**Kick-off: wrist-driven hand for young children**

A children's limb clinic has asked us for a prosthetic hand for children of about five who were born without fingers but have a palm and a working wrist. The child's own wrist powers it: bending down closes the hand, lifting opens it. The clinic's technicians fit each hand to one child and look after it. Plan for 40 a year.

**The wearer (reference child)**
- The fingerless hand is 40 mm wide and the wrist 38 mm.
- The wrist bends 25° and lifts 20° from rest, and gives 1.5 N·m.

**What it must do**
- Hold 0.5 kg in the closed fist.
- Survive a pull of 31 N along the four fingers together. They may open, but nothing may break.
- Weigh no more than 140 g, since a small forearm carries it all day.
- Measure no more than 150 mm from wrist axis to fingertip, to look right beside the other hand.
- Last a year at about 500 closings a day.
- Work from 0 to 40 °C, with sweat, rain and hand washing.
- Go on and come off without tools.
- Let a technician reset or renew the worn parts of the drive with ordinary hand tools.
- Let no screw or nut press on the skin.

**Money**

Aim for €90 of materials and bought parts per hand. There is no budget for tooling.

**Who makes it**

Our orthopaedic workshop has a machining bench, ovens, sewing and leather machines, a laser cutter, and filament and resin printers. Outside firms supply castings, mouldings, turned parts, sheet metal and powder prints.

Come back with a layout, the sums behind it, and a plain list of what still needs testing.

The designer's answer:

**What a child's wrist can give**

The wrist gives 1.5 N·m over 45° in all. Whatever carries that to the fingers must cross the wrist above its axis, and the height of the hand puts it 21 to 25 mm up in the fist, and higher as the wrist lifts. At a mean of 26 mm the full swing draws 0.785 × 26 = 20 mm. In the fist the pull is 1500 / 23 = 65 N, or 13 N for each of five digits. Both are small, so the hand is designed around stroke and friction.

**Cords rather than rods**

Rods would push the fingers open as well as pull them shut. But five lines must cross a narrow hand 6.6 mm apart, and an M3 rod end is wider than that. I use 1 mm waxed polyester braid to close and 1.5 mm shock cord to open.

A balance bar could share the pull between fingers, but it needs room to travel behind the cuff and can't be set finger by finger. Each cord therefore ends in its own screw stop on the cuff. The price is that one finger that meets an object early takes the whole pull, 1500 / 21 = 71 N. A knot close behind each stop backs up its screw. Cord and knots have yet to be proved at that pull.

**Two joints per finger**

A knuckle that turns 90° and a middle joint that turns up to about 60° use at most some 14 mm of cord. A third joint would want about 5 mm more, which would leave little of the 20 mm for slack and stretch. So each finger has two segments, with pivots 15 mm apart and the tip hooked 27° to reach the palm.

The knuckle should close first, or the fingertips curl before they reach the object. The cord passes 3.7 mm below both pivots in the first segment. It enters the knuckle block 5 mm below the knuckle's axis but the fingertip only 2.7 mm below the middle joint's. With the finger straight, the mean levers are about 4.4 and 3.2 mm. The elastic has the same 3.7 mm lever at both, so the knuckle moves first.

The thumb uses the same segments on a lug of the near side bar. Its cord passes 9.3 mm behind the base pivot. That long lever makes it close last, against the side of the index finger.

**Pivots and stops**

The four fingers share one M3 axle and turn on its plain shank. The tongues are 4.5 mm thick in 4.9 mm slots. Each tongue's square upper corner meets the slot's floor at straight, and its palm edge meets it at 90°, so the stops need no extra pieces.

The wrist is loaded hardest. The cords pull back with 65 N and the palm presses down with 1500 / 50 = 30 N, together 72 N, or 36 N a side. If one outer cord takes the whole 71 N, three quarters of it falls on its own side, and that pivot sees √(53² + 15²) = 55 N. A screw thread turning in plastic would wear there, so a 4.5 mm flanged bush is clamped to the inner bar and the outer bar turns on it, with 0.25 mm of end play.

**A frame round a 40 mm hand**

Two side bars, 66 mm over their outer faces, hold the axle and the knuckle block. Hinge arms inside them run back to the wrist. The far arm steps in 3 mm, which leaves 40 mm between the pivots for a 38 mm wrist.

Bar and arm could be one piece, but they want different layer directions. The thumb's bar prints on its edge, so that the layers run along the lug's cheeks, and the straight arm prints flat. A tenon at each end of the block sits in its bar and stops it turning.

On the cuff, the far bar is straight. The near one drops below the lace gap and turns in under the cuff's floor.

**Shells, and forty hands that all differ**

One small injection mould at €3,000 adds €75 to each of a year's 40 hands, and the next child needs another width. So the frame and fingers are filament-printed PLA, which is stiff, cheap and changed by editing sizes.

A cuff printed lying down would have layer lines across flaps that flex whenever it is laced, and one printed standing on its slanting end would need much support. Cuff and cap are instead 2.5 mm ABS sheet, cut flat and draped hot over a form of the limb. The holes for studs and inserts are drilled after draping, so they land where the bars are. Foam 2 mm thick lines both.

Studs and inserts are set in the shells from inside, with flanges 0.6 mm high, and all nuts stand outside. One thread size, M3, serves the whole structure.

**Holding on to things and to the child**

Friction over about 180° of cord bends leaves 13 × e^(−0.15π) = 8 N at a finger. In the fist the middle joint's lever is an estimated 5.8 mm. Less the elastic, the tip presses with (8 × 5.8 − 2.5 × 3.7) / 36 = 1 N.

Bare plastic would hold little with that. Each fingertip wears a bought studded rubber thimble, and the strap under the palm has a rubber outer half. Four tips, two faces each and a friction of 0.8 hold about 6 N.

The strap closes with hook and loop tape, 25 × 50 mm. At 7 N/cm² that bears 87 N, against an estimated 25 N. The cuff is laced through eight eyelets to a lock with a sprung jaw.

**Building and resetting**

1. Eyelets, inserts, studs and guides go on the shells, and the far bar on the cuff.
2. The near arm and thumb bar are nutted to the cap before the thumb goes in, because the thumb would block the nut driver.
3. The knuckle block and far side close the frame. The fingers and the axle follow, then the cap's liner and the strap.
4. The far wrist screw is driven through the empty hole of the near arm. The near bar and its pivot come next, then the cuff's liner.
5. Cords and elastics are threaded and knotted, and the thimbles pulled on.

To renew a cord, the technician peels off the thimble, which isn't glued, unties the knot that gathers the five tails, slides off their sleeve, loosens the stop with a hex key and ties new knots.

**Check against the brief**

- **Fit, 40 mm hand and 38 mm wrist:** met at the wrist, with 40 mm between the pivots. The hand is to be tested: there is 39 mm between the cap's soft linings, so they and the hand must give 0.5 mm a side.
- **Wrist, +25° and −20°:** met. The bend draws 10 to 12 mm of cord, which closes the hand, and 12° of lift straightens all digits. The wrist has no stop of its own: the closed fist ends the bend, and the child's wrist ends the lift.
- **0.5 kg in the fist:** to be tested. It needs 4.9 N and the estimate is 6 N, which hangs on cord friction. If it slips, the cords must bend through a smaller total angle.
- **31 N along the fingers:** met for the printed fingers. Each takes 8 N. The hooked tip's 11 mm drop puts 86 N·mm on a stop, about 3 MPa, or 12 MPa if one finger takes it all, against some 50 MPa for printed PLA. At the wrist it is 16 N a side, below the 36 N of gripping. Whether the thimbles stay on is to be tested, and so is the near cuff bar's foot, where the load crosses the printed layers and the stress is still to be worked out.
- **140 g:** about 120 g by estimate; to be weighed.
- **150 mm:** met, 78 + 15 + 16.5 + 23 = 133 mm at the middle finger.
- **A year at 500 closings a day:** to be tested. The middle joints and thumb base turn on threaded screws and will wear first; if they grow slack, they need plain-shanked ones.
- **0 to 40 °C, wet:** not shown at 40 °C. PLA softens near 55 °C and creeps under clamped screws below that; if a warm load test slackens them, the frame needs another plastic. The hand mustn't lie in a hot car, a limit still to be put to the clinic. The screws are stainless. Washing is to be tested.
- **On and off without tools:** met, by strap and lace.
- **Drive renewed with hand tools:** met, with a 0.9 mm hex key for the stops and fingers for the knots.
- **Nothing pressing on the skin:** met but for one flange, which is to be tested. Heads at the wrist are sunk flush, and flanges lie under foam or strap. The rearmost one reaches 1.6 mm past the strap's edge; no foam covers that part, which lies 1.4 mm below the strap's face. The strap must reach 2 mm farther back to cover it.
- **€90, no tooling:** not costed; the parts list must be priced first. Printing, flat-cut sheet and standard M3 hardware serve it.

Two weak spots remain. A 20 N backward push on the straight middle finger's tip puts 20 × 54 / 3.9 / 7.6 = 36 MPa on its knuckle stop. That is too near PLA's strength for heat and repeated knocks, so the stop needs a larger face. And the near wrist pivot stands on the cuff's lower flap, so a slipping lace loses grip: each lot of locks is pull-tested to 20 N, and the lace's pull in use must be worked out to show that this is enough.

design.py (build123d, millimetres) builds the pieces and their assembly, and ends with product, the parts list, where each made piece names the folder of its shop programs. Its other words: bodies: what moves as one, the first standing still; joins: how the copies of a body hold; joints: a tree, each at 0 in the pose drawn; holds_by: the pair that keeps a setting, or hand, or load; lifted: off the floor for this move; couples: gears, screws, belts and cables; cables: drawn only; order: each copy with the way it comes from, and how far; show: about six seconds of the product at work; stands: false if it is held, hung or bolted down; carries: the load of its use; yearly: how many are made in a year; spec: the ratings, loads, sizes and flows of such a product; tools: tool points with their payload. Part 1 of 2:

FILE: design.py
from collections import namedtuple
from math import asin, cos, degrees, pi, radians, sin, tan

from build123d import *


# Body-powered right hand, fitted to a child whose fingerless hand is 40 wide and whose wrist is 38.
# x runs from the knuckles to the elbow, y from the thumb to the little finger.
KNUCKLE_HEIGHT = 39.3
WRIST_X = 78

# Screws and cords
M3 = 3
PIVOT_HOLE = 3.2
BOLT_HOLE = 3.4
FLANGE, FLANGE_HEIGHT = 6, 0.6  # of studs and inserts, low enough to lie under the liners
KNURL_LENGTH, KNURL_BITE = 2.4, 0.1  # keeps them from turning in the shells, so that all screws and nuts are driven from outside
INSERT_HOLE = 4.1
CAP_HEAD_LIFT, CUFF_HEAD_LIFT = 0.12, 0.25  # of a flat flange in the hollow of a crown
CAP_STUD, CUFF_STUD = 15, 12  # lengths: each ends just past its nut
SLOTTED_HEAD, SLOTTED_HEIGHT = 5.6, 1.65  # DIN 963
COUNTERSINK = M3 + 2 * SLOTTED_HEIGHT
NUT_FLATS = 5.5
NUT_HEIGHT = 2.4
LOCK_NUT_HEIGHT = 4
HEX_HEAD = 2  # ISO 4017
NUT_POCKET = 5.8  # across flats
WASHER, WASHER_DIAMETER = 0.5, 7
BUSH, BUSH_BORE, BUSH_LENGTH = 4.5, 3.05, 5  # clamped on each wrist screw; the outer bar turns on it
BUSH_FLANGE, BUSH_COLLAR, BUSH_HOLE = 7.5, 0.75, 4.6
WRIST_GAP = BUSH_COLLAR + 0.1  # between the two bars of a wrist pivot
CORD = 1
ELASTIC = 1.5
LACE = 2.5
LACE_END, LACE_END_LENGTH = 3.6, 6  # melted, so that it neither frays nor slips back through the lock
KNOT, KNOT_LENGTH = 3.2, 2.1  # a double overhand knot in the cord, a single one in the elastic
PASSAGE = 1.8  # for cord and elastic
LEAD_IN = 0.4

# Digits
FINGER_PITCH = 15
FINGER_WIDTH = 10
FINGER_DEPTH = 11
NOSE = FINGER_DEPTH / 2  # from a pivot to the end of its tongue and to the floor of its slot
LINK = 15  # knuckle to middle joint
TONGUE = 4.5
SLOT = TONGUE + 0.4
HEEL = 6.5  # palm corner of the fork
TONGUE_HEEL = 8  # stands clear of the slot's floor, so that only the stops touch it: the square back corner at straight and the palm edge at 90 degrees
STOP_CORNER = 0.4
SHEAVE = 2.8  # radius that the elastic turns on
CORD_OFFSET = SHEAVE + PASSAGE / 2
TIP_CORD = 2.7  # the cord's passage below the fingertip's axis: its lever is shorter than at the knuckle, so the knuckle closes first however the hand is turned
SLIT = PASSAGE + 0.1
HEAD_RECESS, HEAD_SINK, NUT_SINK = 6.1, 1.25, 1.25  # so that the screws of two fingers pass each other
SHANK = 12.5  # middle joint to thimble
LONG_SHANK = 16.5
HOOK = 27
BACK_GROOVE = 1  # ends so far short of the thimble
ELASTIC_DIP = 2.4  # elastic's passage above the axis of the peg
KNOT_POCKET = (4, 8.5, 4)  # from, to and width, under the thimble
KNOT_SEAT = KNOT_POCKET[0] + KNOT / 2
DIGIT_TRAVEL = 90

# Thimble. Its round 12 mm bore is stretched 5% over an oval peg of 14.2 x 10.8, without glue: it peels off to bare the knots.
THIMBLE_LENGTH = 25
THIMBLE_OVAL = 0.76
PEG_RADIUS = 7.1
THIMBLE_HUG = 0.05
THIMBLE_WALL = 0.7
THIMBLE_BULB = 7.9
THIMBLE_BAND = 9
THIMBLE_RIM = 8.7
STUD, STUD_RADIUS, STUD_PITCH, STUD_ROWS = 0.5, 0.7, 2.1, 11
THIMBLE_DOME = THIMBLE_LENGTH - STUD - THIMBLE_BULB

# Frame
HAND_WIDTH = 66
BAR_THICK, BAR_HEIGHT, BAR_END = 5, 13, 48
ARM_THICK, ARM_HEIGHT, ARM_OVERHANG = 4, 9, 4
BAR_Y = HAND_WIDTH / 2 - BAR_THICK  # inner faces
ARM_Y = BAR_Y - ARM_THICK
CORNER = 1.5
AXLE_LENGTH, AXLE_PLAIN, AXLE_NUT_SINK = 68, 61, 2.5  # the fingers turn on its plain shank
BLOCK_REAR = 10
ARM_FRONT = BLOCK_REAR + 0.5
TENON_X, TENON_WIDTH, TENON_HEIGHT, TENON_LENGTH, TENON_PLAY = 6.5, 5, 10, 2, 0.15  # keys each end of the block to its side bar
ROOF_FRONT, ROOF_REAR, ROOF_TOP, ROOF_BLEND = -2.5, 5, 8.8, 1.8
ROOF_RADIUS = 7.9  # room for the stop corner
CHANNEL_MOUTH, CHANNEL_RADIUS, CHANNEL_LEAN = 5, 4.6, 20  # the cord enters below the pivot and climbs past the elastic
CHANNEL_RISE = 12  # from its mouth to just above the block
FIRST_HOLE, HOLE_PITCH = 20, 8.2
ARM_HOLES = [FIRST_HOLE + k * HOLE_PITCH for k in range(6)]
NEAR_SCREWS = ARM_HOLES[:2]
FAR_SCREWS = [ARM_HOLES[k] for k in (0, 2, 3)]
FAR_BAR_SCREW, FAR_BAR_END = ARM_HOLES[4], 57
CRANK, CRANK_TO = 3, 70  # the far arm steps in to the wrist, and leaves it 40 between the pivots
LUG_WIDTH, THUMB_TILT = 10.5, 24
DRIVER_ROOM = 4.9  # from the second stud's axis to the lug, for a nut driver 8.5 across
THUMB_X = NEAR_SCREWS[1] + (DRIVER_ROOM + LUG_WIDTH / 2) / cos(radians(THUMB_TILT))
FLARE_FROM, FLARE = 9.4, 0.9  # the channel opens out where a finger's cord turns toward the cap
THUMB_PASSAGE, THUMB_PASSAGE_LEAN = 9.3, 8  # behind the pivot: the thumb's cord has a long lever, so the thumb closes after the index finger
THUMB_ELASTIC_SKEW = 26  # past the cord, to its knot
KNOT_WELL = (4, 2.6, 6.5)  # along the bar, into its inner face and down from its top

# Cuff bars
CUFF_TILT = 22
CUFF_Y = 24.5  # outer face of the cuff's far wall
CUFF_BAR_Y = ARM_Y - CRANK + 2 * ARM_THICK + WRIST_GAP  # outer face
CUFF_BAR_LENGTH, PACKING_FROM = 55, 14
CUFF_BAR_SCREWS = (22, 48)
STAY_DROP, STAY_LENGTH, STAY_LAP, STAY_STEP, STAY_CRANK = 29, 29.5, 8, 0.8, 3
STAY_HOLES, STAY_OVERHANG = (19, 26), 5
STAY_Y = -ARM_Y + WRIST_GAP  # outer face of its lap
FOOT_WIDTH, FOOT_ROOT, FOOT_THICK = 9, 16, 5
FOOT_ALONG = 27.5  # from the wrist, along the cuff's floor
FOOT_SCREWS = [(0, -6), (0, -15), (18, -6)]  # along the cuff's floor and across it from its far corner
GUSSET_DEPTH = 2.5  # under the foot, where the stay's end runs into it across the layers
GUSSET_ROOT, GUSSET_CREST = [(-10, 0), (0, 0), (0, 9), (-6, 9)], [(-9, 0), (-6, 0), (-6, 4.5), (-7, 4.5)]  # along the cuff's floor and in from the foot's near edge

# Cap and cuff. Bends: flat before it, skew, angle, outer radius. Patterns: corners along and around, with their radii.
SHEET = 2.5
LINER = 2
LINER_HEM = 3.5  # the cap's liner ends under the shoulders, where the palm strap takes over
CAP_Y = ARM_Y
CAP_TILT = 14
CAP_CROWN, CAP_CROWN_ANGLE, CAP_SHOULDER = 45, 32, 11
CAP_FLAT = (CAP_Y - CAP_SHOULDER - (CAP_CROWN - CAP_SHOULDER) * sin(radians(CAP_CROWN_ANGLE / 2))) / cos(radians(CAP_CROWN_ANGLE / 2))
CAP_BENDS = [(-3, 0, 90 - CAP_CROWN_ANGLE / 2, CAP_SHOULDER), (CAP_FLAT, 0, CAP_CROWN_ANGLE, CAP_CROWN), (CAP_FLAT, 0, 90 - CAP_CROWN_ANGLE / 2, CAP_SHOULDER)]
CAP_FRONT = 20
CAP_PATTERN = [(12.5, -11, 2), (47.5, -19.5, 2), (51, -6, 10), (46, 11.5, 20), (46, 41.5, 20), (51, 59, 20), (56, 70, 5), (55.5, 77, 8), (59.5, 87.5, 1), (48.5, 71, 4), (12.5, 62, 2), (CAP_FRONT, 35.5, 20), (CAP_FRONT, 15.5, 20)]
CAP_LINER_PATTERN = [(13.5, -LINER_HEM, 1), (52, -LINER_HEM, 1), (49, 11.5, 20), (49, 41.5, 20), (54, 58, 20), (58.5, 69, 5), (58, 76, 8), (62, 85, 2), (58, 87, 2), (48, 71.5, 2), (43.5, 70, 1), (47.2, 54.6, 0), (13.5, 54.6, 1),
                     (CAP_FRONT - 1.5, 35.5, 20), (CAP_FRONT - 1.5, 15.5, 20)]
CUFF_ARCH, CUFF_CORNER, CUFF_SOLE = 19.5, 15, 22.5  # leave 39 inside the liner at the wrist end and 45 at the rear; the lace takes up the rest
CUFF_BENDS = [(2.5, -1, 60, CUFF_ARCH), (3, 4, 60, CUFF_ARCH), (3, 9, 60, CUFF_ARCH), (-1.2, -11, -90, CUFF_CORNER), (CUFF_SOLE, -11, -30, CUFF_CORNER)]
CUFF_PATTERN = [(2, 34, 25), (16, -12, 25), (15, -55, 4), (28, -63, 15), (58, -67, 4), (86, -33, 25), (95, 2, 25), (82, 40, 40), (58, 78, 8), (26, 71, 25)]
CUFF_LINER_PATTERN = [(1, 34, 25), (16, -12, 25), (16, -54, 4), (28, -62, 15), (61, -66, 4), (88, -34, 25), (97, 2, 25), (84, 40, 40), (60, 79, 8), (25, 72.5, 25)]
UPPER_EYELETS = [(30, 65), (39, 67), (48, 69), (56, 70)]
LOWER_EYELETS = [(29, -57), (37, -58.5), (45, -60), (54, -61)]
EYELET_BORE, EYELET_BARREL, EYELET_FLANGE = 3, 3.5, 5.2

# Palm strap, in two halves
STRAP = LINER
STRAP_Y = CAP_Y - SHEET  # outer faces, glued inside the cap's walls
PALM_FRONT, PALM_REAR, PALM_DROP, PALM_CORNER = 11, 46, 13, 2.5
LIP_X, LIP_RADIUS, LIP_ANGLE, LIP_LENGTH = 50, 5, 38, 11
LAP_WIDTH, LAP_CORNER = 30, 3  # where the halves overlap
TAPE_WIDTH, HOOK_THICK, LOOP_THICK = 25, 0.7, 0.8  # 25 mm hook and loop tape closes the lap: 12 cm2 hold about 85 N, and the palm pulls the strap with 25
TAPE_MARGIN = (LAP_WIDTH - TAPE_WIDTH) / 2
PAD_LEVEL = STRAP + HOOK_THICK + LOOP_THICK  # of the inner half, above the strap's underside
LIP_ROOT = 1.8  # radius between lip and side

# Cord guides, and what sits on the cords and the lace
GUIDE_WIDTH, GUIDE_HEIGHT, GUIDE_REACH, GUIDE_RIDGE = 8, 4.8, 17, 0.8
GUIDE_PITCH, GUIDE_CORD_HEIGHT, GUIDE_BORE = 6.6, 2.1, 1.5
GUIDE_SCREWS = (-1.5 * GUIDE_PITCH, 1.5 * GUIDE_PITCH)
GUIDE_TURN = GUIDE_REACH - 2 * GUIDE_PITCH  # radius of the thumb cord's passage
CAP_GUIDE_ALONG, CUFF_GUIDE_ALONG = 41, 23
STOP_DIAMETER, STOP_LENGTH, STOP_BORE = 3.8, 5, 1.2
GRUB, GRUB_LENGTH = 2, 2.5
STOP_ANVIL, PINCH = 0.8, 0.3  # the tapped hole ends so far past the stop's axis, and the screw flattens the cord to this there
STOP_KNOT = 2.4
SLEEVE_FROM, SLEEVE_LENGTH, SLEEVE_DIAMETER, SLEEVE_BORE = 28, 21, 3.8, 2.9
LOCK_DIAMETER, LOCK_THICK, LOCK_HOLES, LOCK_BORE = 19, 5, 8, 3
LOCK_JAW, LOCK_NIP = 1.6, 1.3  # the lock's jaw, so thick, crosses both holes and flattens the lace to this
SLIDER = (8, 5, 4)
LACE_RUNS = {  # the slack lace between its eyelets
    "middle": [(107.5, -19, 12.5), (111.5, -18, 4.5)],
    "first cross": [(102, -29, 15.5), (102.5, -30, 0.5), (107.5, -28.5, -7.5), (115.5, -26.5, -8.5), (123.5, -23.5, -6.5)],
    "second cross": [(115, -22.5, -7), (110.5, -26, -4.5), (108.5, -29, 2.5), (109.5, -30, 16.5)],
    "first inside": [(122.5, -20, 8.5), (120.5, -20.5, 18.5)],
    "second inside": [(117.5, -17.5, 18.5), (128.5, -16.5, 9.5)],
    "under the lock": [(124, -30, 25.5)],
    "last inside": [(133.5, -21, 21.5), (139, -18, 11.5)],
    "rear loop": [(143, -25, -2), (141, -31, 4.5), (136, -36, 15.5), (129.5, -39.5, 21)],
    "front loop": [(129.5, -26, -4), (117.5, -31, -3.5), (109.5, -34, 3.5), (113, -35, 11.5), (124.5, -34, 14.5), (132.5, -33, 18.5), (130.5, -38, 28)],
    "long end": [(109, -43.5, 22), (113.5, -41, 16), (121.5, -38, 11.5), (129, -34, 10)],
    "short end": [(109, -43.5, 28.5)],
}

Digit = namedtuple("Digit", "name root lies closed shank lane lean")
HAND = Pos(0, 0, KNUCKLE_HEIGHT)
THUMB_ROOT = Pos(THUMB_X, -HAND_WIDTH / 2 - BLOCK_REAR, 0) * Rot(0, THUMB_TILT, 0) * Rot(0, 0, 90)
FINGER_Y = [(k - 1.5) * FINGER_PITCH for k in range(4)]
DIGITS = [
    Digit("index", Pos(0, FINGER_Y[0], 0), 36, 62, SHANK, -1, 1),
    Digit("middle", Pos(0, FINGER_Y[1], 0), 25, 56, LONG_SHANK, 0, 1),
    Digit("ring", Pos(0, FINGER_Y[2], 0), 14, 41, SHANK, 1, -1),
    Digit("little", Pos(0, FINGER_Y[3], 0), 30, 45, SHANK, 2, -1),
    Digit("thumb", THUMB_ROOT, 39, 12, SHANK, -2, 1),  # closes on the side of the index finger
]
INDEX, MIDDLE, RING, LITTLE, THUMB = DIGITS
FINGERS = DIGITS[:4]
WRIST_BEND = 25  # draws 10 to 12 mm of each cord, which closes the hand
WRIST_LIFT = 20  # opens it: the fingers are straight after 7 and the thumb after 12

BOTTOM = (Align.CENTER, Align.CENTER, Align.MIN)
TOP = (Align.CENTER, Align.CENTER, Align.MAX)
FLIP = Rot(180, 0, 0)
TO_NEAR, TO_FAR = Rot(90, 0, 0), Rot(-90, 0, 0)  # turn +z to the thumb side and to the far side


# ---------------------------------------------------------------- draped sheet

Bend = namedtuple("Bend", "start along across angle radius width")


def form_of(rows, depth=SHEET / 2):
    """The bends of a form, laid out flat for a sheet whose middle lies depth inside the shell's outer face."""
    form = []
    for side in (1, -1):
        around, saved = 0, Vector()
        for flat, skew, angle, radius in (row for row in rows if row[2] * side > 0):
            along = Vector(cos(radians(skew)), sin(radians(skew)))
            across, turn = Vector(-along.Y, along.X) * side, radians(abs(angle))
            form.append(Bend(Vector(0, side * (around + flat)) - saved, along, across, angle, radius, turn * (radius - depth)))
            around += flat + turn * (radius - SHEET / 2) / along.X
            saved += across * turn * (depth - SHEET / 2)
    return form


def into(bend, spot):
    """How far a spot of the flat pattern lies into a bend, from 0 to 1."""
    return min(max((spot - bend.start).dot(bend.across) / bend.width, 0), 1)


def on(form, spot):
    """Where a spot of the flat pattern lies once draped, on the shell's outer face and with z toward the skin."""
    place, spot = Location(), Vector(spot)
    for bend in form:
        if share := into(bend, spot):
            centre = bend.start + Vector(0, 0, bend.radius)
            place = place * Pos(centre) * Location((0, 0, 0), bend.along, bend.angle * share) * Pos(-centre - bend.across * bend.width * share)
    return place * Pos(spot)


def carried(form, lining, spot):
    """A spot of the shell's pattern in the pattern of its liner, which is shorter round every bend."""
    moved = Vector(spot)
    for outer, inner in zip(form, lining):
        moved -= outer.across * into(outer, Vector(spot)) * (outer.width - inner.width)
    return moved.X, moved.Y


def pattern(corners):
    """A flat pattern: a polygon with a radius at each corner."""
    with BuildSketch(mode=Mode.PRIVATE) as flat:
        with BuildLine():
            Polyline([corner[:2] for corner in corners], close=True)
        make_face()
        for *corner, radius in (corner for corner in corners if corner[2]):
            fillet(flat.vertices().sort_by_distance(Vector(*corner))[0], radius)
    return flat.face()


def draped(form, flat, start, thick):
    """A flat pattern bent over its form, from start to start + thick inside the shell's outer face."""
    def point(spot, depth):
        return (on(form, spot) * Pos(0, 0, depth)).position

    def panel(corners):
        return Face(Wire.make_polygon([point(spot, start) for spot in corners]))

    def line(bend, past):
        return [bend.start + bend.across * past + bend.along * run for run in (box.min.X - 5, box.max.X + 20)]

    box, rim = flat.bounding_box(), [edge @ (k / 8) for edge in flat.edges() for k in range(8)]
    parts, borders = [], []
    for bend in form:
        a, b = line(bend, 0)
        section = Face(Wire.make_polygon([point(a, start), point(b, start), point(b, start + thick), point(a, start + thick)]))
        axis = Axis(point(a, bend.radius), point(b, 0) - point(a, 0))
        parts.append(Solid.revolve(section, abs(bend.angle), axis if bend.angle > 0 else axis.reverse()))
    for bend in sorted(form, key=lambda b: b.start.Y):
        borders += [line(bend, 0), line(bend, bend.width)][::1 if bend.angle > 0 else -1]
    first, last = (pick(form, key=lambda b: b.start.Y) for pick in (min, max))
    below, above = ([(spot - b.start).dot(b.across) for spot in rim] for b in (first, last))
    borders = [line(first, max(below) + 2 if first.angle < 0 else min(below) - 2), *borders, line(last, max(above) + 2)]
    for (a, b), (d, c) in zip(borders[::2], borders[1::2]):
        parts.append(Solid.extrude(panel([a, b, c, d]), point((a + c) / 2, thick) - point((a + c) / 2, 0)))
    knife = []
    for edge in flat.edges():
        steps = max(round(edge.length / 1.5), 4)
        spots = [edge @ (k / steps) for k in range(steps + 1)]
        rails = [Edge.make_spline([point(spot, depth) for spot in spots], parameters=list(range(steps + 1))) for depth in (start - 0.5, start + thick + 0.5)]
        knife.append(Face.make_surface_from_curves(*rails))
    halves = parts[0].fuse(*parts[1:]).split(Shell(knife), keep=Keep.ALL)
    return next(half for half in halves if half.is_inside(point(flat.center(), start + thick / 2)))


def crown(form, along):
    """The middle of a form's crown, with x along it and z outward."""
    bend = form[1]
    return on(form, bend.start + bend.across * bend.width / 2 + bend.along * along) * Rot(0, 0, degrees(asin(bend.along.Y))) * FLIP


def astride(form, reach):
    """From the middle of the crown, so far round it and on along the flat beside it."""
    bend = form[1]
    half = radians(bend.angle / 2) * bend.radius
    arc = min(max(reach, -half), half)
    return Pos(0, 0, -bend.radius) * Rot(-degrees(arc / bend.radius), 0, 0) * Pos(0, reach - arc, bend.radius)


CAP_FORM, CUFF_FORM = form_of(CAP_BENDS), form_of(CUFF_BENDS)
CAP_LINING, CUFF_LINING = form_of(CAP_BENDS, SHEET + LINER / 2), form_of(CUFF_BENDS, SHEET + LINER / 2)
CAP = Pos(0, CAP_Y, 0) * Rot(0, -CAP_TILT, 0) * TO_NEAR
CUFF = Pos(WRIST_X, CUFF_Y, 0) * Rot(0, -CUFF_TILT, 0) * TO_NEAR
STAY = Pos(WRIST_X, STAY_Y, 0) * Rot(0, STAY_DROP, 0)
CAP_CROWN_PLACE, CUFF_CROWN_PLACE = crown(CAP_FORM, CAP_GUIDE_ALONG), crown(CUFF_FORM, CUFF_GUIDE_ALONG)
FLOOR_BEND = CUFF_FORM[3]
CUFF_FLOOR = on(CUFF_FORM, FLOOR_BEND.start + FLOOR_BEND.across * FLOOR_BEND.width + FLOOR_BEND.along * FOOT_ALONG) * Rot(0, 0, CUFF_BENDS[3][1])

# Flanges of studs and inserts on the inner faces of cap and cuff, in each shell's own frame
CAP_WALL_HEADS = [CAP.inverse() * Pos(x, side * (CAP_Y - SHEET), 0) * facing for side, facing, row in ((-1, TO_FAR, NEAR_SCREWS), (1, TO_NEAR, FAR_SCREWS)) for x in row]
CAP_GUIDE_HEADS = [CAP_CROWN_PLACE * astride(CAP_FORM, reach) * Pos(0, 0, -SHEET - CAP_HEAD_LIFT) * FLIP for reach in GUIDE_SCREWS]
CUFF_GUIDE_HEADS = [CUFF_CROWN_PLACE * astride(CUFF_FORM, reach) * Pos(0, 0, -SHEET - CUFF_HEAD_LIFT) * FLIP for reach in GUIDE_SCREWS]
CUFF_BAR_HEADS = [Pos(along, 0, SHEET) for along in CUFF_BAR_SCREWS]
FOOT_HEADS = [CUFF_FLOOR * Pos(*screw, SHEET) for screw in FOOT_SCREWS]
EYELETS = [on(CUFF_FORM, spot) for spot in UPPER_EYELETS + LOWER_EYELETS]


def cap_liner_pattern():
    return pattern([(*carried(CAP_FORM, CAP_LINING, (u, v)), radius) for u, v, radius in CAP_LINER_PATTERN])


def cuff_liner_pattern():
    return pattern([(*carried(CUFF_FORM, CUFF_LINING, (u, v)), radius) for u, v, radius in CUFF_LINER_PATTERN])


def make_hand_cap():
    shell = draped(CAP_FORM, pattern(CAP_PATTERN), 0, SHEET)
    with BuildPart() as cap:
        add(shell)
        with Locations(*CAP_WALL_HEADS):
            Hole(BOLT_HOLE / 2, SHEET + 1)
        with Locations(*CAP_GUIDE_HEADS):
            Hole(INSERT_HOLE / 2, SHEET + 1)
    return cap.part


def make_cap_liner():
    shell = draped(CAP_LINING, cap_liner_pattern(), SHEET, LINER)
    with BuildPart() as liner:
        add(shell)
    return liner.part


def make_cuff():
    shell = draped(CUFF_FORM, pattern(CUFF_PATTERN), 0, SHEET)
    with BuildPart() as cuff:
        add(shell)
        with Locations(*CUFF_BAR_HEADS):
            Hole(BOLT_HOLE / 2, SHEET + 1)
        with Locations(*CUFF_GUIDE_HEADS, *FOOT_HEADS):
            Hole(INSERT_HOLE / 2, SHEET + 1)
        with Locations(*EYELETS):
            Hole(EYELET_BARREL / 2, SHEET + 1)
    return cuff.part


def make_cuff_liner():
    shell = draped(CUFF_LINING, cuff_liner_pattern(), SHEET, LINER)
    with BuildPart() as liner:
        add(shell)
        with Locations(*EYELETS):
            Hole(EYELET_BARREL / 2, SHEET + LINER + 1)
    return liner.part


def lip_section(level, thick, front, length):
    """The side view of one layer of the palm strap, from x = front, round the knee and so far down the lip."""
    centre, turn = Vector(LIP_X, -LIP_RADIUS), radians(LIP_ANGLE)
    with BuildSketch(Plane.XZ, mode=Mode.PRIVATE) as section:
        with BuildLine():
            ends = []
            for radius in (LIP_RADIUS + level, LIP_RADIUS + level + thick):
                arc = CenterArc(centre, radius, 90, -LIP_ANGLE)
                flat = Line((front, radius - LIP_RADIUS), arc @ 0)
                lip = Line(arc @ 1, arc @ 1 + Vector(cos(turn), -sin(turn)) * length)
                ends.append((flat @ 0, lip @ 1))
            for a, b in zip(*ends):
                Line(a, b)
        make_face()
    return section.sketch


def strap_top(x):
    """The height, above the strap's underside, at which its ends meet the cap's liner."""
    return PALM_DROP + x * tan(radians(CAP_TILT)) - (LINER_HEM + 0.1) / cos(radians(CAP_TILT))


def strap_half(side, level):
    """Glued inside one wall of the cap, over the studs; it turns in under the palm, and its lip follows the heel of the hand."""
    outer, inner, free, top = side * STRAP_Y, side * (STRAP_Y - STRAP), -side * LAP_WIDTH / 2, strap_top(PALM_REAR) + 1
    lip = lip_section(level, STRAP, PALM_REAR, LIP_LENGTH)
    lip_normal = Axis((0, 0, 0), (sin(radians(LIP_ANGLE)), 0, cos(radians(LIP_ANGLE))))
    with BuildPart() as half:
        with BuildSketch(Plane.YZ.offset(PALM_FRONT)) as section:
            with BuildLine():
                Polyline((free, level), (outer, level), (outer, top), (inner, top), (inner, level + STRAP), (free, level + STRAP), close=True)
            make_face()
            fillet(section.vertices().sort_by_distance((outer, level, 0))[0], PALM_CORNER + STRAP)
            fillet(section.vertices().sort_by_distance((inner, level + STRAP, 0))[0], PALM_CORNER)
        extrude(amount=PALM_REAR - PALM_FRONT, dir=(1, 0, 0))
        split(bisect_by=Plane(Pos(0, 0, strap_top(0)) * Rot(0, -CAP_TILT, 0)), keep=Keep.BOTTOM)
        extrude(lip, LAP_WIDTH / 2, both=True)
        fillet(half.edges().filter_by(lip_normal).group_by(Axis.X)[-1], LAP_CORNER)
        for corner, radius in (((PALM_FRONT, free, level), LAP_CORNER), ((PALM_REAR, -free, level), LIP_ROOT)):
            fillet(half.edges().filter_by(Axis.Z).sort_by_distance(corner)[0], radius)
    return half.part


def make_palm_support():
    """The outer half, from the thumb side: it is drawn tight, and its hook tape is pressed onto the loop tape of the inner half. The fingers grip against its rubber."""
    return strap_half(-1, 0)


def make_palm_pad():
    """The inner half, of padded webbing, from the far side."""
    return strap_half(1, PAD_LEVEL)


# ---------------------------------------------------------------- printed frame


def nut_pocket(depth):
    """A hexagon sunk into the face at the current locations, with a lead-in."""
    with BuildPart(mode=Mode.PRIVATE) as pocket:
        with BuildSketch():
            RegularPolygon(NUT_POCKET / 2, 6, major_radius=False)
        extrude(amount=depth, both=True)
        with BuildSketch():
            RegularPolygon(NUT_POCKET / 2 + 0.3, 6, major_radius=False)
        extrude(amount=LEAD_IN, both=True, taper=45)
    return pocket.part


def slot_mouth():
    """The lead-in of a slot that opens toward -x, one nose from its pivot, and those of the pivot hole in its two walls."""
    with BuildPart(mode=Mode.PRIVATE) as mouth:
        with BuildSketch():
            with Locations(Pos(LEAD_IN - NOSE, 0) * Rot(0, 0, -90)):
                Trapezoid(SLOT + 4 * LEAD_IN, 4 * LEAD_IN, 60)
        extrude(amount=NOSE + 1, both=True)
        with Locations(*[side * Pos(0, 0, SLOT / 2) for side in (TO_NEAR, TO_FAR)]):
            Cone(PIVOT_HOLE / 2 + 2 * LEAD_IN + 0.1, PIVOT_HOLE / 2 - 0.1, 2 * LEAD_IN + 0.2)
    return mouth.part


def guide_mouths(form, thumb_turn):
    """The front ends of a guide's straight passages, with z outward."""
    return [astride(form, lane * GUIDE_PITCH) * Pos(-GUIDE_WIDTH / 2, 0, GUIDE_CORD_HEIGHT) * Rot(0, -90, 0) for lane in range(-1 if thumb_turn else -2, 3)]


def guide_screws(form):
    return [astride(form, reach) * Pos(0, 0, GUIDE_HEIGHT) for reach in GUIDE_SCREWS]


def guide(form, thumb_turn):
    """A bridge that sits astride a shell's crown, with a passage for each cord."""
    bend = form[1]
    half = radians(bend.angle / 2) * bend.radius
    with BuildPart() as bridge:
        with BuildSketch(Plane.YZ) as arch:
            with BuildLine():
                ends = []
                for height in (0, GUIDE_HEIGHT):
                    spots = [(astride(form, reach) * Pos(0, 0, height)).position for reach in (-GUIDE_REACH, -half, 0, half, GUIDE_REACH)]
                    a, b, c, d, e = [(spot.Y, spot.Z) for spot in spots]
                    Line(a, b)
                    ThreePointArc(b, c, d)
                    Line(d, e)
                    ends.append((a, e))
                for a, b in zip(*ends):
                    Line(a, b)
            make_face()
            fillet([arch.vertices().sort_by_distance(Vector(*end))[0] for end in ends[1]], CORNER)
            if thumb_turn:
                with Locations((0, GUIDE_HEIGHT + GUIDE_RIDGE)):
                    RectangleRounded(2 * GUIDE_PITCH - 1, GUIDE_HEIGHT, GUIDE_RIDGE, align=(Align.CENTER, Align.MAX))
        extrude(amount=GUIDE_WIDTH / 2, both=True)
        with Locations(*guide_mouths(form, thumb_turn)):
            CounterSinkHole(GUIDE_BORE / 2, GUIDE_BORE / 2 + LEAD_IN, GUIDE_WIDTH, 90)
        if thumb_turn:
            with Locations(astride(form, -GUIDE_REACH) * Pos(GUIDE_WIDTH / 2, 0, GUIDE_CORD_HEIGHT)):
                Torus(GUIDE_TURN, GUIDE_BORE / 2, mode=Mode.SUBTRACT)
        with Locations(*guide_screws(form)):
            CounterSinkHole(PIVOT_HOLE / 2, COUNTERSINK / 2, GUIDE_HEIGHT + 1, 90)
    return bridge.part


def make_cap_guide():
    return guide(CAP_FORM, thumb_turn=True)


def make_cuff_guide():
    return guide(CUFF_FORM, thumb_turn=False)


def channel_place(digit):
    """The plane of the cord's channel behind a knuckle: from its mouth it turns up and leans aside. The thumb's rises straight from under its lug."""
    if digit is THUMB:
        return Pos(THUMB_PASSAGE, 0, -NOSE) * Rot(-THUMB_PASSAGE_LEAN, 0, 0)
    return Pos(NOSE, 0, -CHANNEL_MOUTH) * Rot(-digit.lean * CHANNEL_LEAN, 0, 0)


def elastic_place(digit):
    """The elastic's passage behind a knuckle, from the floor of the slot along z."""
    return Pos(NOSE, 0, CORD_OFFSET) * Rot(0, 0, -THUMB_ELASTIC_SKEW * (digit is THUMB)) * Rot(0, 90, 0)


def elastic_knot(digit):
    """Behind the block, or in the well of the thumb bar."""
    run = (BLOCK_REAR + BAR_THICK - KNOT_WELL[1] / 2 - NOSE) / cos(radians(THUMB_ELASTIC_SKEW)) if digit is THUMB else BLOCK_REAR - NOSE + KNOT / 2
    return digit.root * elastic_place(digit) * Pos(0, 0, run)


def finger_channel():
    """The way of a finger's cord through the block, flared where it turns toward the cap"""
    with BuildPart(mode=Mode.PRIVATE) as channel:
        with BuildLine() as path:
            turn = CenterArc((-CHANNEL_RADIUS / 2, CHANNEL_RADIUS * cos(pi / 6)), CHANNEL_RADIUS, -80, 80)
            Line(turn @ 1, turn @ 1 + Vector(0, FINGER_DEPTH))
        with BuildSketch(Plane(turn @ 0, z_dir=turn % 0)):
            Circle(PASSAGE / 2)
        sweep(path=path.wire())
        with Locations(Pos(CHANNEL_RADIUS / 2, FLARE_FROM) * TO_FAR):
            Cone(PASSAGE / 2 - 0.1, PASSAGE / 2 + FLARE, 3 * FLARE, align=BOTTOM)
    return channel.part


def thumb_channel():
    """The way of the thumb's cord through its lug, flared at both ends"""
    with BuildPart(mode=Mode.PRIVATE) as channel:
        with Locations((0, 0, NOSE)):
            Cylinder(PASSAGE / 2, 2 * FINGER_DEPTH)
        with Locations(Pos(0, 0, FLARE) * FLIP, Pos(0, 0, FINGER_DEPTH - FLARE)):
            Cone(PASSAGE / 2 - 0.1, PASSAGE / 2 + FLARE, 3 * FLARE, align=BOTTOM)
    return channel.part


def knuckle_socket(digit):
    """What is cut away for one knuckle: the slot, whose floor is the stop at both ends, and the ways for cord and elastic."""
    channel, mouth = thumb_channel() if digit is THUMB else TO_NEAR * finger_channel(), slot_mouth()
    with BuildPart(mode=Mode.PRIVATE) as socket:
        with BuildSketch(Plane.XZ):
            Circle(ROOF_RADIUS)
            Rectangle(4 * NOSE, 2 * NOSE, align=(Align.CENTER, Align.MAX))
            Rectangle(2 * NOSE, ROOF_RADIUS, align=(Align.MAX, Align.MIN))
            split(bisect_by=Plane.YZ.offset(NOSE), keep=Keep.BOTTOM)
        extrude(amount=SLOT / 2, both=True)
        add(mouth)
        with Locations(channel_place(digit)):
            add(channel)
        with Locations(elastic_place(digit) * Pos(0, 0, -1)):
            Cylinder(PASSAGE / 2, BLOCK_REAR + BAR_THICK, align=BOTTOM)
    return socket.part


def make_knuckle_block():
    """Four slots on one axle. A tenon at each end sits in the side bar, and keeps the block from turning."""
    sockets = [digit.root * knuckle_socket(digit) for digit in FINGERS]
    with BuildPart() as block:
        with BuildSketch(Plane.XZ):
            Circle(NOSE)
            Polygon((0, -NOSE), (BLOCK_REAR, -NOSE), (BLOCK_REAR, NOSE), (ROOF_REAR + ROOF_BLEND, NOSE), (ROOF_REAR, NOSE + ROOF_BLEND), (ROOF_REAR, ROOF_TOP), (ROOF_FRONT, ROOF_TOP), (ROOF_FRONT, 0), align=None)
        extrude(amount=BAR_Y, both=True)
        with Locations((TENON_X, 0, -NOSE)):
            Box(TENON_WIDTH, 2 * (BAR_Y + TENON_LENGTH), TENON_HEIGHT, align=BOTTOM)
        ends = block.edges().filter_by(Axis.Z).group_by(Axis.Y)
        chamfer(ends[0] + ends[-1], LEAD_IN)
        add(sockets, mode=Mode.SUBTRACT)
        with Locations(TO_NEAR * Pos(0, 0, BAR_Y)):
            CounterSinkHole(PIVOT_HOLE / 2, PIVOT_HOLE / 2 + LEAD_IN, HAND_WIDTH, 90)
    return block.part


def mortise():
    """For a tenon of the block, in the face y = 0 of a side bar and open to its lower edge"""
    with BuildPart(mode=Mode.PRIVATE) as cut:
        with Locations((TENON_X, 0, TENON_HEIGHT - NOSE + 2 * TENON_PLAY)):
            Box(TENON_WIDTH + TENON_PLAY, 2 * (TENON_LENGTH + 2 * TENON_PLAY), BAR_HEIGHT, align=TOP)
    return cut.part


def bar_blank(front, rear, height, thick):
    """A flat bar along x, from y = 0 outward to -thick, with its corners rounded."""
    with BuildPart(mode=Mode.PRIVATE) as bar:
        with BuildSketch(Plane.XZ):
            with Locations(((front + rear) / 2, 0)):
                RectangleRounded(rear - front, height, CORNER)
        extrude(amount=thick)
        chamfer(bar.faces().filter_by(Axis.Y).edges(), LEAD_IN)
    return bar.part


def make_thumb_bar():
    """The near side bar, with the lug that the thumb turns in."""
    lug = Pos(0, BAR_Y, 0) * THUMB_ROOT
    blank, socket, pocket = bar_blank(-NOSE, BAR_END, BAR_HEIGHT, BAR_THICK), lug * knuckle_socket(THUMB), nut_pocket(NUT_SINK)
    key, (along, into_face, down) = mortise(), KNOT_WELL
    with BuildPart() as bar:
        with BuildSketch(Plane(lug * TO_NEAR)) as cheek:
            with Locations((BLOCK_REAR + 1, 0)):
                Rectangle(NOSE + BLOCK_REAR + 1, FINGER_DEPTH, align=(Align.MAX, Align.CENTER))
            fillet(cheek.vertices().group_by(Axis.X)[0], NOSE - 1)
            Polygon((NOSE, NOSE), (BLOCK_REAR + 1, NOSE), (BLOCK_REAR + 1, BAR_HEIGHT / 2), align=None)
        extrude(amount=LUG_WIDTH / 2, both=True)
        Box(4 * BAR_END, HAND_WIDTH, BAR_HEIGHT, mode=Mode.INTERSECT)
        add(blank)
        add([socket, key], mode=Mode.SUBTRACT)
        with Locations((elastic_knot(THUMB).position.X, 0, BAR_HEIGHT / 2)):
            Box(along, 2 * into_face, 2 * down, mode=Mode.SUBTRACT)
        with Locations(lug * Pos(0, LUG_WIDTH / 2, 0) * TO_FAR, Pos(0, -BAR_THICK, 0) * TO_NEAR):
            CounterSinkHole(PIVOT_HOLE / 2, COUNTERSINK / 2, LUG_WIDTH, 90)
        with Locations(lug * Pos(0, -LUG_WIDTH / 2, 0) * TO_NEAR):
            add(pocket, mode=Mode.SUBTRACT)
        with Locations(*[Pos(x, 0, 0) * TO_NEAR for x in NEAR_SCREWS]):
            Hole(BOLT_HOLE / 2, BAR_THICK + 1)
    return bar.part


def make_side_bar():
    blank, pocket, key = bar_blank(-NOSE, FAR_BAR_END, BAR_HEIGHT, BAR_THICK), nut_pocket(AXLE_NUT_SINK), mortise()
    with BuildPart() as bar:
        add(blank)
        with Locations((0, -BAR_THICK, 0)):
            add(key, mode=Mode.SUBTRACT)
        with Locations(TO_NEAR * Pos(0, 0, BAR_THICK)):
            CounterSinkHole(PIVOT_HOLE / 2, PIVOT_HOLE / 2 + LEAD_IN, BAR_THICK, 90)
        with Locations(TO_NEAR):
            add(pocket, mode=Mode.SUBTRACT)
            with Locations(*[(x, 0) for x in (*FAR_SCREWS, FAR_BAR_SCREW)]):
                Hole(BOLT_HOLE / 2)
    return bar.part


def make_hinge_arm():
    blank = bar_blank(ARM_FRONT, WRIST_X + ARM_OVERHANG, ARM_HEIGHT, ARM_THICK)
    with BuildPart() as arm:
        add(blank)
        with Locations(*[Pos(x, 0, 0) * TO_NEAR for x in ARM_HOLES]):
            Hole(BOLT_HOLE / 2)
        with Locations(Pos(WRIST_X, 0, 0) * TO_FAR):
            CounterSinkHole(BUSH_HOLE / 2, BUSH_HOLE / 2 + LEAD_IN, ARM_THICK, 90)
    return arm.part


def make_cranked_arm():
    """The far hinge arm. Its pivot is in line with the near one."""
    inner = [(ARM_FRONT, 0), (FAR_BAR_END, 0), (CRANK_TO, -CRANK), (WRIST_X + ARM_OVERHANG, -CRANK)]
    with BuildPart() as arm:
        with BuildSketch():
            Polygon(*inner, *[(x, y + ARM_THICK) for x, y in reversed(inner)], align=None)
        extrude(amount=ARM_HEIGHT / 2, both=True)
        chamfer(arm.edges().filter_by(Axis.Y).group_by(Axis.X)[-1], 1)
        chamfer(arm.edges().filter_by(Axis.Z).group_by(Axis.X)[-1], LEAD_IN)
        with Locations(*[Pos(x, 0, 0) * TO_NEAR for x in FAR_SCREWS]):
            Hole(BOLT_HOLE / 2)
        with Locations(Pos(FAR_BAR_SCREW, 0, 0) * TO_NEAR, Pos(WRIST_X, -CRANK, 0) * TO_NEAR):
            CounterSinkHole(PIVOT_HOLE / 2, COUNTERSINK / 2, ARM_THICK, 90)
    return arm.part


def make_cuff_bar():
    """The far cuff bar, with a packing that reaches in to the cuff."""
    blank = bar_blank(-ARM_HEIGHT / 2, CUFF_BAR_LENGTH, ARM_HEIGHT, ARM_THICK)
    packing = bar_blank(PACKING_FROM, CUFF_BAR_LENGTH, ARM_HEIGHT, CUFF_BAR_Y - ARM_THICK - CUFF_Y)
    with BuildPart() as bar:
        add(blank)
        with Locations((0, -ARM_THICK, 0)):
            add(packing)
        with Locations(TO_NEAR * Pos(0, 0, ARM_THICK)):
            CounterSinkHole(BUSH_HOLE / 2, BUSH_HOLE / 2 + LEAD_IN, ARM_THICK, 90)
        with Locations(*[Pos(x, 0, 0) * TO_NEAR for x in CUFF_BAR_SCREWS]):
            Hole(BOLT_HOLE / 2)
    return bar.part


def foot_screws():
    """The heads of the foot's screws, in the stay's frame."""
    return [STAY.inverse() * CUFF * CUFF_FLOOR * Pos(*screw, -FOOT_THICK) * FLIP for screw in FOOT_SCREWS]


def make_cuff_stay():
    """The near cuff bar: it drops below the lace gap and turns in, as a foot, under the cuff's floor. Three countersunk screws centre it there."""
    floor = STAY.inverse() * CUFF * CUFF_FLOOR
    reach = (CUFF * CUFF_FLOOR).position.Y - STAY_Y - STAY_CRANK - 1
    outer = [(-STAY_OVERHANG, 0), (STAY_LAP, 0), (STAY_LAP + 1, STAY_STEP), (STAY_LENGTH, STAY_CRANK)]
    pocket = nut_pocket(HEX_HEAD)
    with BuildPart() as stay:
        with BuildSketch():
            Polygon(*outer, (STAY_LENGTH, STAY_CRANK + ARM_THICK), (STAY_LAP, ARM_THICK), (-STAY_OVERHANG, ARM_THICK), align=None)
        extrude(amount=ARM_HEIGHT / 2, both=True)
        ends = stay.edges().filter_by(Axis.Y).group_by(Axis.X)
        chamfer(ends[0] + ends[-1], CORNER)
        with BuildSketch(Plane(floor)) as foot:
            half, (_, far), (_, near), (heel, _) = FOOT_WIDTH / 2, *FOOT_SCREWS
            Polygon((half - FOOT_ROOT, -reach), (half, -reach), (half, near), (heel + half, far - half), (heel + half, far + half), (-half, far + half), (-half, near), align=None)
            fillet(foot.vertices().filter_by(lambda corner: corner.Y > 1 - reach), 2 * CORNER)
        extrude(amount=-FOOT_THICK)
        for depth, corners in ((0, GUSSET_ROOT), (GUSSET_DEPTH, GUSSET_CREST)):
            with BuildSketch(Plane(floor).offset(-FOOT_THICK - depth)):
                Polygon(*[(along, inward - reach) for along, inward in corners], align=None)
        loft()
        with Locations(*foot_screws()):
            CounterSinkHole(PIVOT_HOLE / 2, COUNTERSINK / 2, FOOT_THICK + 1, 90)
        with Locations(Pos(0, ARM_THICK, 0) * TO_FAR):
            Hole(PIVOT_HOLE / 2, ARM_THICK)
            add(pocket, mode=Mode.SUBTRACT)  # holds the head of the near wrist bolt
        with Locations(*[Pos(x, 0, 0) * TO_NEAR for x in STAY_HOLES]):
            Hole(PIVOT_HOLE / 2, ARM_THICK + STAY_CRANK)
    return stay.part


# ---------------------------------------------------------------- digits: each points to -x from its pivot, back upward


def first_segment(waist):
    with BuildPart() as segment:
        with BuildSketch(Plane.XZ) as side:
            with Locations((-LINK / 2, 0)):
                Rectangle(LINK + FINGER_DEPTH, FINGER_DEPTH)
            fillet(side.vertices().group_by(Axis.Y)[0], TONGUE_HEEL)
            fillet(side.vertices().group_by(Axis.Y)[-1].sort_by(Axis.X)[-1], STOP_CORNER)
        extrude(amount=TONGUE / 2, both=True)
        if waist:
            with BuildSketch(Plane.XZ):
                front, rear = NOSE - LINK + 0.3, -NOSE - 0.3
                Polygon((front, -NOSE), (rear, -NOSE), (rear, 0), (ROOF_FRONT - 0.5, 0), (ROOF_FRONT - 0.5, NOSE), (front, NOSE), align=None)
                Circle(-rear, mode=Mode.SUBTRACT)
            extrude(amount=FINGER_WIDTH / 2, both=True)
        with BuildSketch(Plane.XZ):  # each end is slit from below round a sheave; the back stays closed and ties the two leaves of the stop
            with Locations((NOSE, CORD_OFFSET + SLIT / 2), (-LINK - NOSE, CORD_OFFSET + SLIT / 2)):
                Rectangle(FINGER_DEPTH, FINGER_DEPTH, align=(Align.CENTER, Align.MAX))
            with Locations((0, 0.1 - SHEAVE), (-LINK, 0.1 - SHEAVE)):
                Rectangle(2 * NOSE, FINGER_DEPTH, align=(Align.CENTER, Align.MAX))
            with Locations((0, 0), (-LINK, 0)):
                Circle(SHEAVE - 0.2, mode=Mode.SUBTRACT)
        extrude(amount=SLIT / 2, both=True, mode=Mode.SUBTRACT)
        with Locations(*[Pos(-LINK / 2, 0, z) * Rot(0, 90, 0) for z in (-CORD_OFFSET, CORD_OFFSET)]):
            Hole(PASSAGE / 2, LINK / 2 + 0.5)
        with Locations(*[Pos(x, 0, 0) * side * Pos(0, 0, TONGUE / 2) for x in (0, -LINK) for side in (TO_NEAR, TO_FAR)]):
            CounterSinkHole(PIVOT_HOLE / 2, PIVOT_HOLE / 2 + LEAD_IN, TONGUE, 90)
    return segment.part


def make_first_segment():
    return first_segment(waist=False)


def make_wide_first_segment():
    return first_segment(waist=True)


def peg_place(shank):
    """The mouth of a thimble on its fingertip, with z toward the tip and x toward the back."""
    return Location(Plane((-shank, 0, 0), x_dir=(-sin(radians(HOOK)), 0, cos(radians(HOOK))), z_dir=(-cos(radians(HOOK)), 0, -sin(radians(HOOK)))))


def oval_peg():
    with BuildPart(mode=Mode.PRIVATE) as peg:
        with BuildSketch(Plane.XZ):
            with BuildLine():
                Polyline((PEG_RADIUS, THIMBLE_DOME), (PEG_RADIUS, 0), (0, 0), (0, THIMBLE_DOME + PEG_RADIUS))
                CenterArc((0, THIMBLE_DOME), PEG_RADIUS, 0, 90)
            make_face()
        revolve(axis=Axis.Z)
        split(bisect_by=Plane.XY.offset(THIMBLE_DOME + PEG_RADIUS - 0.5), keep=Keep.BOTTOM)
        scale(by=(1, THIMBLE_OVAL, 1), about=(0, 0, 0))
    return peg.part

def fingertip(shank):
    mitre, place = NOSE * tan(radians(HOOK)), peg_place(shank)
    start, end, width = KNOT_POCKET
    peg, pocket, mouth = oval_peg(), nut_pocket(NUT_SINK), slot_mouth()
    with BuildPart() as tip:
        with BuildSketch(Plane.XZ) as side:
            Polygon((NOSE, -NOSE), (NOSE, NOSE), (-shank - mitre, NOSE), (-shank + mitre, -NOSE), align=None)
            fillet(side.vertices().sort_by_distance((NOSE, -NOSE, 0))[0], HEEL)
        extrude(amount=FINGER_WIDTH / 2, both=True)
        chamfer([edge for edge in tip.faces().filter_by(Axis.Y).edges() if edge.center().X > -shank + 1], 2 * LEAD_IN)
        with Locations(place):
            add(peg)
            with Locations((-CORD_OFFSET - 0.5, 0, start)):
                Box(2 * PEG_RADIUS, width, end - start, align=(Align.MIN, Align.CENTER, Align.MIN), mode=Mode.SUBTRACT)
            with Locations((ELASTIC_DIP, 0, 0)):
                Hole(PASSAGE / 2, start + 1)
        split(bisect_by=Plane.XY.offset(NOSE), keep=Keep.BOTTOM)
        Box(FINGER_DEPTH, SLOT, 2 * FINGER_DEPTH, mode=Mode.SUBTRACT)
        add(mouth, rotation=(0, 0, 180), mode=Mode.SUBTRACT)
        with Locations((0, 0, SHEAVE)):
            Box(shank - BACK_GROOVE, PASSAGE + 0.2, NOSE, align=(Align.MAX, Align.CENTER, Align.MIN), mode=Mode.SUBTRACT)
        with Locations(Pos(0, 0, -TIP_CORD) * Rot(0, 90, 0)):
            Hole(PASSAGE / 2, shank + start)
        with Locations(TO_NEAR * Pos(0, 0, FINGER_WIDTH / 2)):
            CounterBoreHole(PIVOT_HOLE / 2, HEAD_RECESS / 2, HEAD_SINK, FINGER_WIDTH)
        with Locations(TO_FAR * Pos(0, 0, FINGER_WIDTH / 2)):
            add(pocket, mode=Mode.SUBTRACT)
    return tip.part


def make_fingertip():
    return fingertip(SHANK)


def make_long_fingertip():
    return fingertip(LONG_SHANK)


# ---------------------------------------------------------------- bought parts


def make_thimble():
    bore, band, dome = PEG_RADIUS - THIMBLE_HUG, PEG_RADIUS + THIMBLE_WALL, THIMBLE_DOME
    bead = THIMBLE_RIM - band
    studs = []
    for row in range(STUD_ROWS):
        run = THIMBLE_BAND + 1 + 0.8 * STUD_PITCH * row
        lean = max(run - dome, 0) / THIMBLE_BULB
        count = max(round(2 * pi * THIMBLE_BULB * cos(lean) / STUD_PITCH), 1)
        for k in range(count):
            turn = 2 * pi * (k + row / 2 + 0.25) / count
            out = Vector(cos(lean) * cos(turn), cos(lean) * sin(turn), sin(lean))
            foot = Vector(out.X, out.Y * THIMBLE_OVAL, out.Z) * THIMBLE_BULB + Vector(0, 0, min(run, dome))
            studs.append(Location(Plane(foot, z_dir=(out.X, out.Y / THIMBLE_OVAL, out.Z)).offset(STUD - STUD_RADIUS)))
    with BuildPart() as thimble:
        with BuildSketch(Plane.XZ):
            with BuildLine():
                CenterArc((0, dome), bore, 0, 90)
                Polyline((bore, dome), (bore, 0), (band, 0))
                ThreePointArc((band, 0), (THIMBLE_RIM, bead), (band, 2 * bead))
                Polyline((band, 2 * bead), (band, THIMBLE_BAND - 2), (THIMBLE_BULB, THIMBLE_BAND), (THIMBLE_BULB, dome))
                CenterArc((0, dome), THIMBLE_BULB, 0, 90)
                Line((0, dome + THIMBLE_BULB), (0, dome + bore))
            make_face()
        revolve(axis=Axis.Z)
        scale(by=(1, THIMBLE_OVAL, 1), about=(0, 0, 0))
        with Locations(*studs):
            Sphere(STUD_RADIUS, rotation=(0, 90, 0))
    return thimble.part


def make_slotted_screw(length):
    with BuildPart() as screw:
        Cylinder(M3 / 2, length, align=TOP)
        chamfer(screw.edges().sort_by(Axis.Z)[0], 0.3)
        Cone(M3 / 2, COUNTERSINK / 2, SLOTTED_HEIGHT, align=TOP)
        Cylinder(SLOTTED_HEAD / 2, length, align=TOP, mode=Mode.INTERSECT)
        Box(SLOTTED_HEAD, 0.8, 1.4, mode=Mode.SUBTRACT)
    return screw.part


def flanged(hole):
    """The flange and knurled neck of a stud or insert, for a hole of that size; the knurl is drawn plain"""
    with BuildPart(mode=Mode.PRIVATE) as head:
        Cylinder((hole + KNURL_BITE) / 2, KNURL_LENGTH, align=TOP)
        Cylinder(FLANGE / 2, FLANGE_HEIGHT, align=BOTTOM)
        rims = head.edges().filter_by(GeomType.CIRCLE).sort_by(Axis.Z)
        chamfer([rims[0], rims[-1]], 0.2)
    return head.part


def make_shell_stud(length):
    head = flanged(BOLT_HOLE)
    with BuildPart() as stud:
        Cylinder(M3 / 2, length, align=TOP)
        chamfer(stud.edges().sort_by(Axis.Z)[0], 0.3)
        add(head)
    return stud.part


def make_shell_insert():
    head = flanged(INSERT_HOLE)
    with BuildPart() as insert:
        add(head)
        Hole(M3 / 2)
    return insert.part


def make_hex_bolt(length):
    with BuildPart() as bolt:
        Cylinder(M3 / 2, length, align=TOP)
        chamfer(bolt.edges().sort_by(Axis.Z)[0], 0.35)
        with BuildSketch():
            RegularPolygon(NUT_FLATS / 2, 6, major_radius=False)
        extrude(amount=HEX_HEAD)
    return bolt.part


def make_button_screw(length):
    with BuildPart() as screw:
        with BuildSketch(Plane.XZ):
            with BuildLine():
                Polyline((1.15, 1.65), (0, 1.65), (0, -length), (1.15, -length), (M3 / 2, 0.35 - length), (M3 / 2, 0), (2.85, 0), (2.85, 0.25))
                RadiusArc((2.85, 0.25), (1.15, 1.65), -3)
            make_face()
        revolve(axis=Axis.Z)
        with BuildSketch(Plane.XY.offset(1.65)):
            RegularPolygon(1, 6, major_radius=False)
        extrude(amount=-1.04, mode=Mode.SUBTRACT)
    return screw.part


def make_nut(locking=False):
    with BuildPart() as nut:
        Cylinder(NUT_FLATS / 2 + 0.5, NUT_HEIGHT, align=BOTTOM)
        chamfer(nut.edges().filter_by(GeomType.CIRCLE), 0.45)
        with BuildSketch():
            RegularPolygon(NUT_FLATS / 2, 6, major_radius=False)
        extrude(amount=NUT_HEIGHT, mode=Mode.INTERSECT)
        if locking:
            Cylinder(2.6, LOCK_NUT_HEIGHT, align=BOTTOM)
            fillet(nut.edges().sort_by(Axis.Z)[-1], 0.6)
        Hole(M3 / 2)
    return nut.part


def make_wrist_bush():
    with BuildPart() as bush:
        Cylinder(BUSH_FLANGE / 2, BUSH_COLLAR, align=BOTTOM)
        Cylinder(BUSH / 2, BUSH_LENGTH, align=BOTTOM)
        Hole(BUSH_BORE / 2)
    return bush.part


def make_tape(level, thick):
    """Hook or loop tape, sewn round its edge along the lap and the lip of one half of the palm strap; its pile is drawn plain"""
    section = lip_section(level, thick, PALM_FRONT + TAPE_MARGIN, LIP_LENGTH - TAPE_MARGIN)
    with BuildPart() as tape:
        extrude(section, TAPE_WIDTH / 2, both=True)
    return tape.part


def make_cord_stop():
    """The tapped hole runs past the bore to a flat anvil, on which the screw kinks and flattens the cord."""
    with BuildPart() as stop:
        Cylinder(STOP_DIAMETER / 2, STOP_LENGTH, rotation=(0, 90, 0))
        chamfer(stop.edges().filter_by(GeomType.CIRCLE), 0.2)
        Cylinder(STOP_BORE / 2, STOP_LENGTH, rotation=(0, 90, 0), mode=Mode.SUBTRACT)
        with Locations((0, 0, -STOP_ANVIL)):
            Cylinder(GRUB / 2, STOP_DIAMETER, align=BOTTOM, mode=Mode.SUBTRACT)
    return stop.part


def make_stop_screw():
    with BuildPart() as screw:
        Cylinder(GRUB / 2, GRUB_LENGTH, align=TOP)
        chamfer(screw.edges().sort_by(Axis.Z)[0], 0.25)
        with BuildSketch():
            RegularPolygon(0.45, 6, major_radius=False)
        extrude(amount=-0.8, mode=Mode.SUBTRACT)
    return screw.part


def make_tube(outside, bore, length):
    with BuildPart() as tube:
        Cylinder(outside / 2, length, align=BOTTOM)
        Hole(bore / 2)
    return tube.part


def make_eyelet():
    # the rolled end inside the liner is left straight
    with BuildPart() as eyelet:
        Cylinder(EYELET_FLANGE / 2, 0.5, align=TOP)
        fillet(eyelet.edges().sort_by(Axis.Z)[0], 0.4)
        Cylinder(EYELET_BARREL / 2, SHEET + LINER / 2, align=BOTTOM)
        Hole(EYELET_BORE / 2)
    return eyelet.part


def make_lace_lock():
    """Its sprung jaw nips both ends of the lace against the walls of their holes, and keeps the cuff shut; the jaw is drawn as one with the disc"""
    with BuildPart() as lock:
        Cylinder(LOCK_DIAMETER / 2, LOCK_THICK)
        fillet(lock.edges().filter_by(GeomType.CIRCLE), CORNER)
        Torus(LOCK_DIAMETER / 2, 0.5, mode=Mode.SUBTRACT)
        with Locations((0, 0, LOCK_DIAMETER + LOCK_THICK / 2 - 1)):
            Sphere(LOCK_DIAMETER, rotation=(90, 0, 0), mode=Mode.SUBTRACT)
        with GridLocations(LOCK_HOLES, 0, 2, 1):
            Hole(LOCK_BORE / 2)
        with Locations((0, -LOCK_NIP, 0)):
            Box(LOCK_HOLES + LOCK_BORE, LOCK_BORE, LOCK_JAW)
    return lock.part


def make_lace_slider():
    length, width, thick = SLIDER
    with BuildPart() as slider:
        Box(length, width, thick)
        fillet(slider.edges().filter_by(Axis.Z), 0.8)
        with BuildSketch():
            SlotOverall(2 * LACE + 0.6, LACE + 0.2)
        extrude(amount=thick, both=True, mode=Mode.SUBTRACT)
        with Locations(Pos(0, -width / 2, 0) * TO_NEAR, Pos(0, width / 2, 0) * TO_FAR):
            with GridLocations(1.6, 1.3, 4, 3):
                Cone(0.5, 0.2, 0.4, align=BOTTOM)
    return slider.part


# ---------------------------------------------------------------- places


def first_place(digit):
    return HAND * digit.root * Rot(0, -digit.lies, 0)


def tip_place(digit):
    return first_place(digit) * Pos(-LINK, 0, 0)


def lane_place(shell, form, guide_place, digit):
    """The middle of a digit's passage through a guide."""
    return HAND * shell * guide_place * astride(form, digit.lane * GUIDE_PITCH) * Pos(0, 0, GUIDE_CORD_HEIGHT)


def stop_place(digit):
    """A digit's cord stop bears on the rear face of the cuff guide."""
    return lane_place(CUFF, CUFF_FORM, CUFF_CROWN_PLACE, digit) * Pos((GUIDE_WIDTH + STOP_LENGTH) / 2, 0, 0)


PALM = HAND * Pos(0, 0, -PALM_DROP)
CAP_GUIDE, CUFF_GUIDE = HAND * CAP * CAP_CROWN_PLACE, HAND * CUFF * CUFF_CROWN_PLACE
SLEEVE = CUFF_GUIDE * Pos(SLEEVE_FROM, 0, SLEEVE_DIAMETER / 2) * Rot(0, 90, 0)
LOCK = HAND * Pos(121.5, -41, 26.5) * Rot(0, 0, 12) * Rot(0, -84, 0)
LOCK_SLIDER = LOCK * Pos(0, 0, 8.5)
NEAR_PIVOT = HAND * STAY * Pos(0, ARM_THICK, 0) * TO_FAR
FAR_PIVOT = HAND * Pos(WRIST_X, ARM_Y - CRANK, 0) * TO_NEAR
PIVOT_GRIP = ARM_THICK + BUSH_LENGTH
BAR_SCREW = HAND * Pos(FAR_BAR_SCREW, ARM_Y, 0) * TO_NEAR
AXLE = HAND * Pos(0, -HAND_WIDTH / 2, 0) * TO_NEAR
THUMB_PIVOT = HAND * THUMB_ROOT * Pos(0, LUG_WIDTH / 2, 0) * TO_FAR
JOINT_GRIP = FINGER_WIDTH - HEAD_SINK - NUT_SINK
CAP_STUDS, CUFF_STUDS = [HAND * CAP * head for head in CAP_WALL_HEADS], [HAND * CUFF * head for head in CUFF_BAR_HEADS]
STUDS = [(head, SHEET + ARM_THICK + BAR_THICK) for head in CAP_STUDS] + [(head, SHEET + CUFF_BAR_Y - CUFF_Y) for head in CUFF_STUDS]  # with their grips
INSERTS = [HAND * CAP * head for head in CAP_GUIDE_HEADS] + [HAND * CUFF * head for head in CUFF_GUIDE_HEADS + FOOT_HEADS]
SHORT_SCREWS = [CAP_GUIDE * head for head in guide_screws(CAP_FORM)] + [CUFF_GUIDE * head for head in guide_screws(CUFF_FORM)] + [HAND * STAY * head for head in foot_screws()]
CORD_STOPS = [stop_place(digit) for digit in DIGITS]


def under(head, grip):
    """The place of a nut or washer, so far down the screw from its head."""
    return head * Pos(0, 0, -grip) * FLIP


def joint_screw(digit):
    return tip_place(digit) * Pos(0, HEAD_SINK - FINGER_WIDTH / 2, 0) * TO_NEAR


if __name__ == "__main__":
    first, wide_first, tip, thimble = make_first_segment(), make_wide_first_segment(), make_fingertip(), make_thimble()
    stud, cuff_stud, insert, short_screw = make_shell_stud(CAP_STUD), make_shell_stud(CUFF_STUD), make_shell_insert(), make_slotted_screw(8)
    pivot_screw, button_screw, bush = make_slotted_screw(14), make_button_screw(12), make_wrist_bush()
    nut, lock_nut, washer = make_nut(), make_nut(locking=True), make_tube(WASHER_DIAMETER, PIVOT_HOLE, WASHER)
    eyelet, cord_stop, stop_screw = make_eyelet(), make_cord_stop(), make_stop_screw()
    assembly = Compound(children=[
        HAND * CUFF * make_cuff(),  # Cuff-1
        HAND * CUFF * make_cuff_liner(),  # Cuff liner-1
        CUFF_GUIDE * make_cuff_guide(),  # Cuff guide-1
        HAND * Pos(WRIST_X, CUFF_BAR_Y, 0) * Rot(0, -CUFF_TILT, 0) * make_cuff_bar(),  # Cuff bar-1
        HAND * STAY * make_cuff_stay(),  # Cuff stay-1
        HAND * CAP * make_hand_cap(),  # Hand cap-1
        HAND * CAP * make_cap_liner(),  # Cap liner-1
        CAP_GUIDE * make_cap_guide(),  # Cap guide-1
        PALM * make_palm_support(),  # Palm support-1
        PALM * make_tape(STRAP, HOOK_THICK),  # Hook tape-1
        PALM * make_tape(STRAP + HOOK_THICK, LOOP_THICK),  # Loop tape-1
        PALM * make_palm_pad(),  # Palm pad-1
        HAND * Pos(0, -ARM_Y, 0) * make_hinge_arm(),  # Hinge arm-1
        HAND * Pos(0, ARM_Y, 0) * make_cranked_arm(),  # Cranked arm-1
        HAND * Pos(0, -BAR_Y, 0) * make_thumb_bar(),  # Thumb bar-1
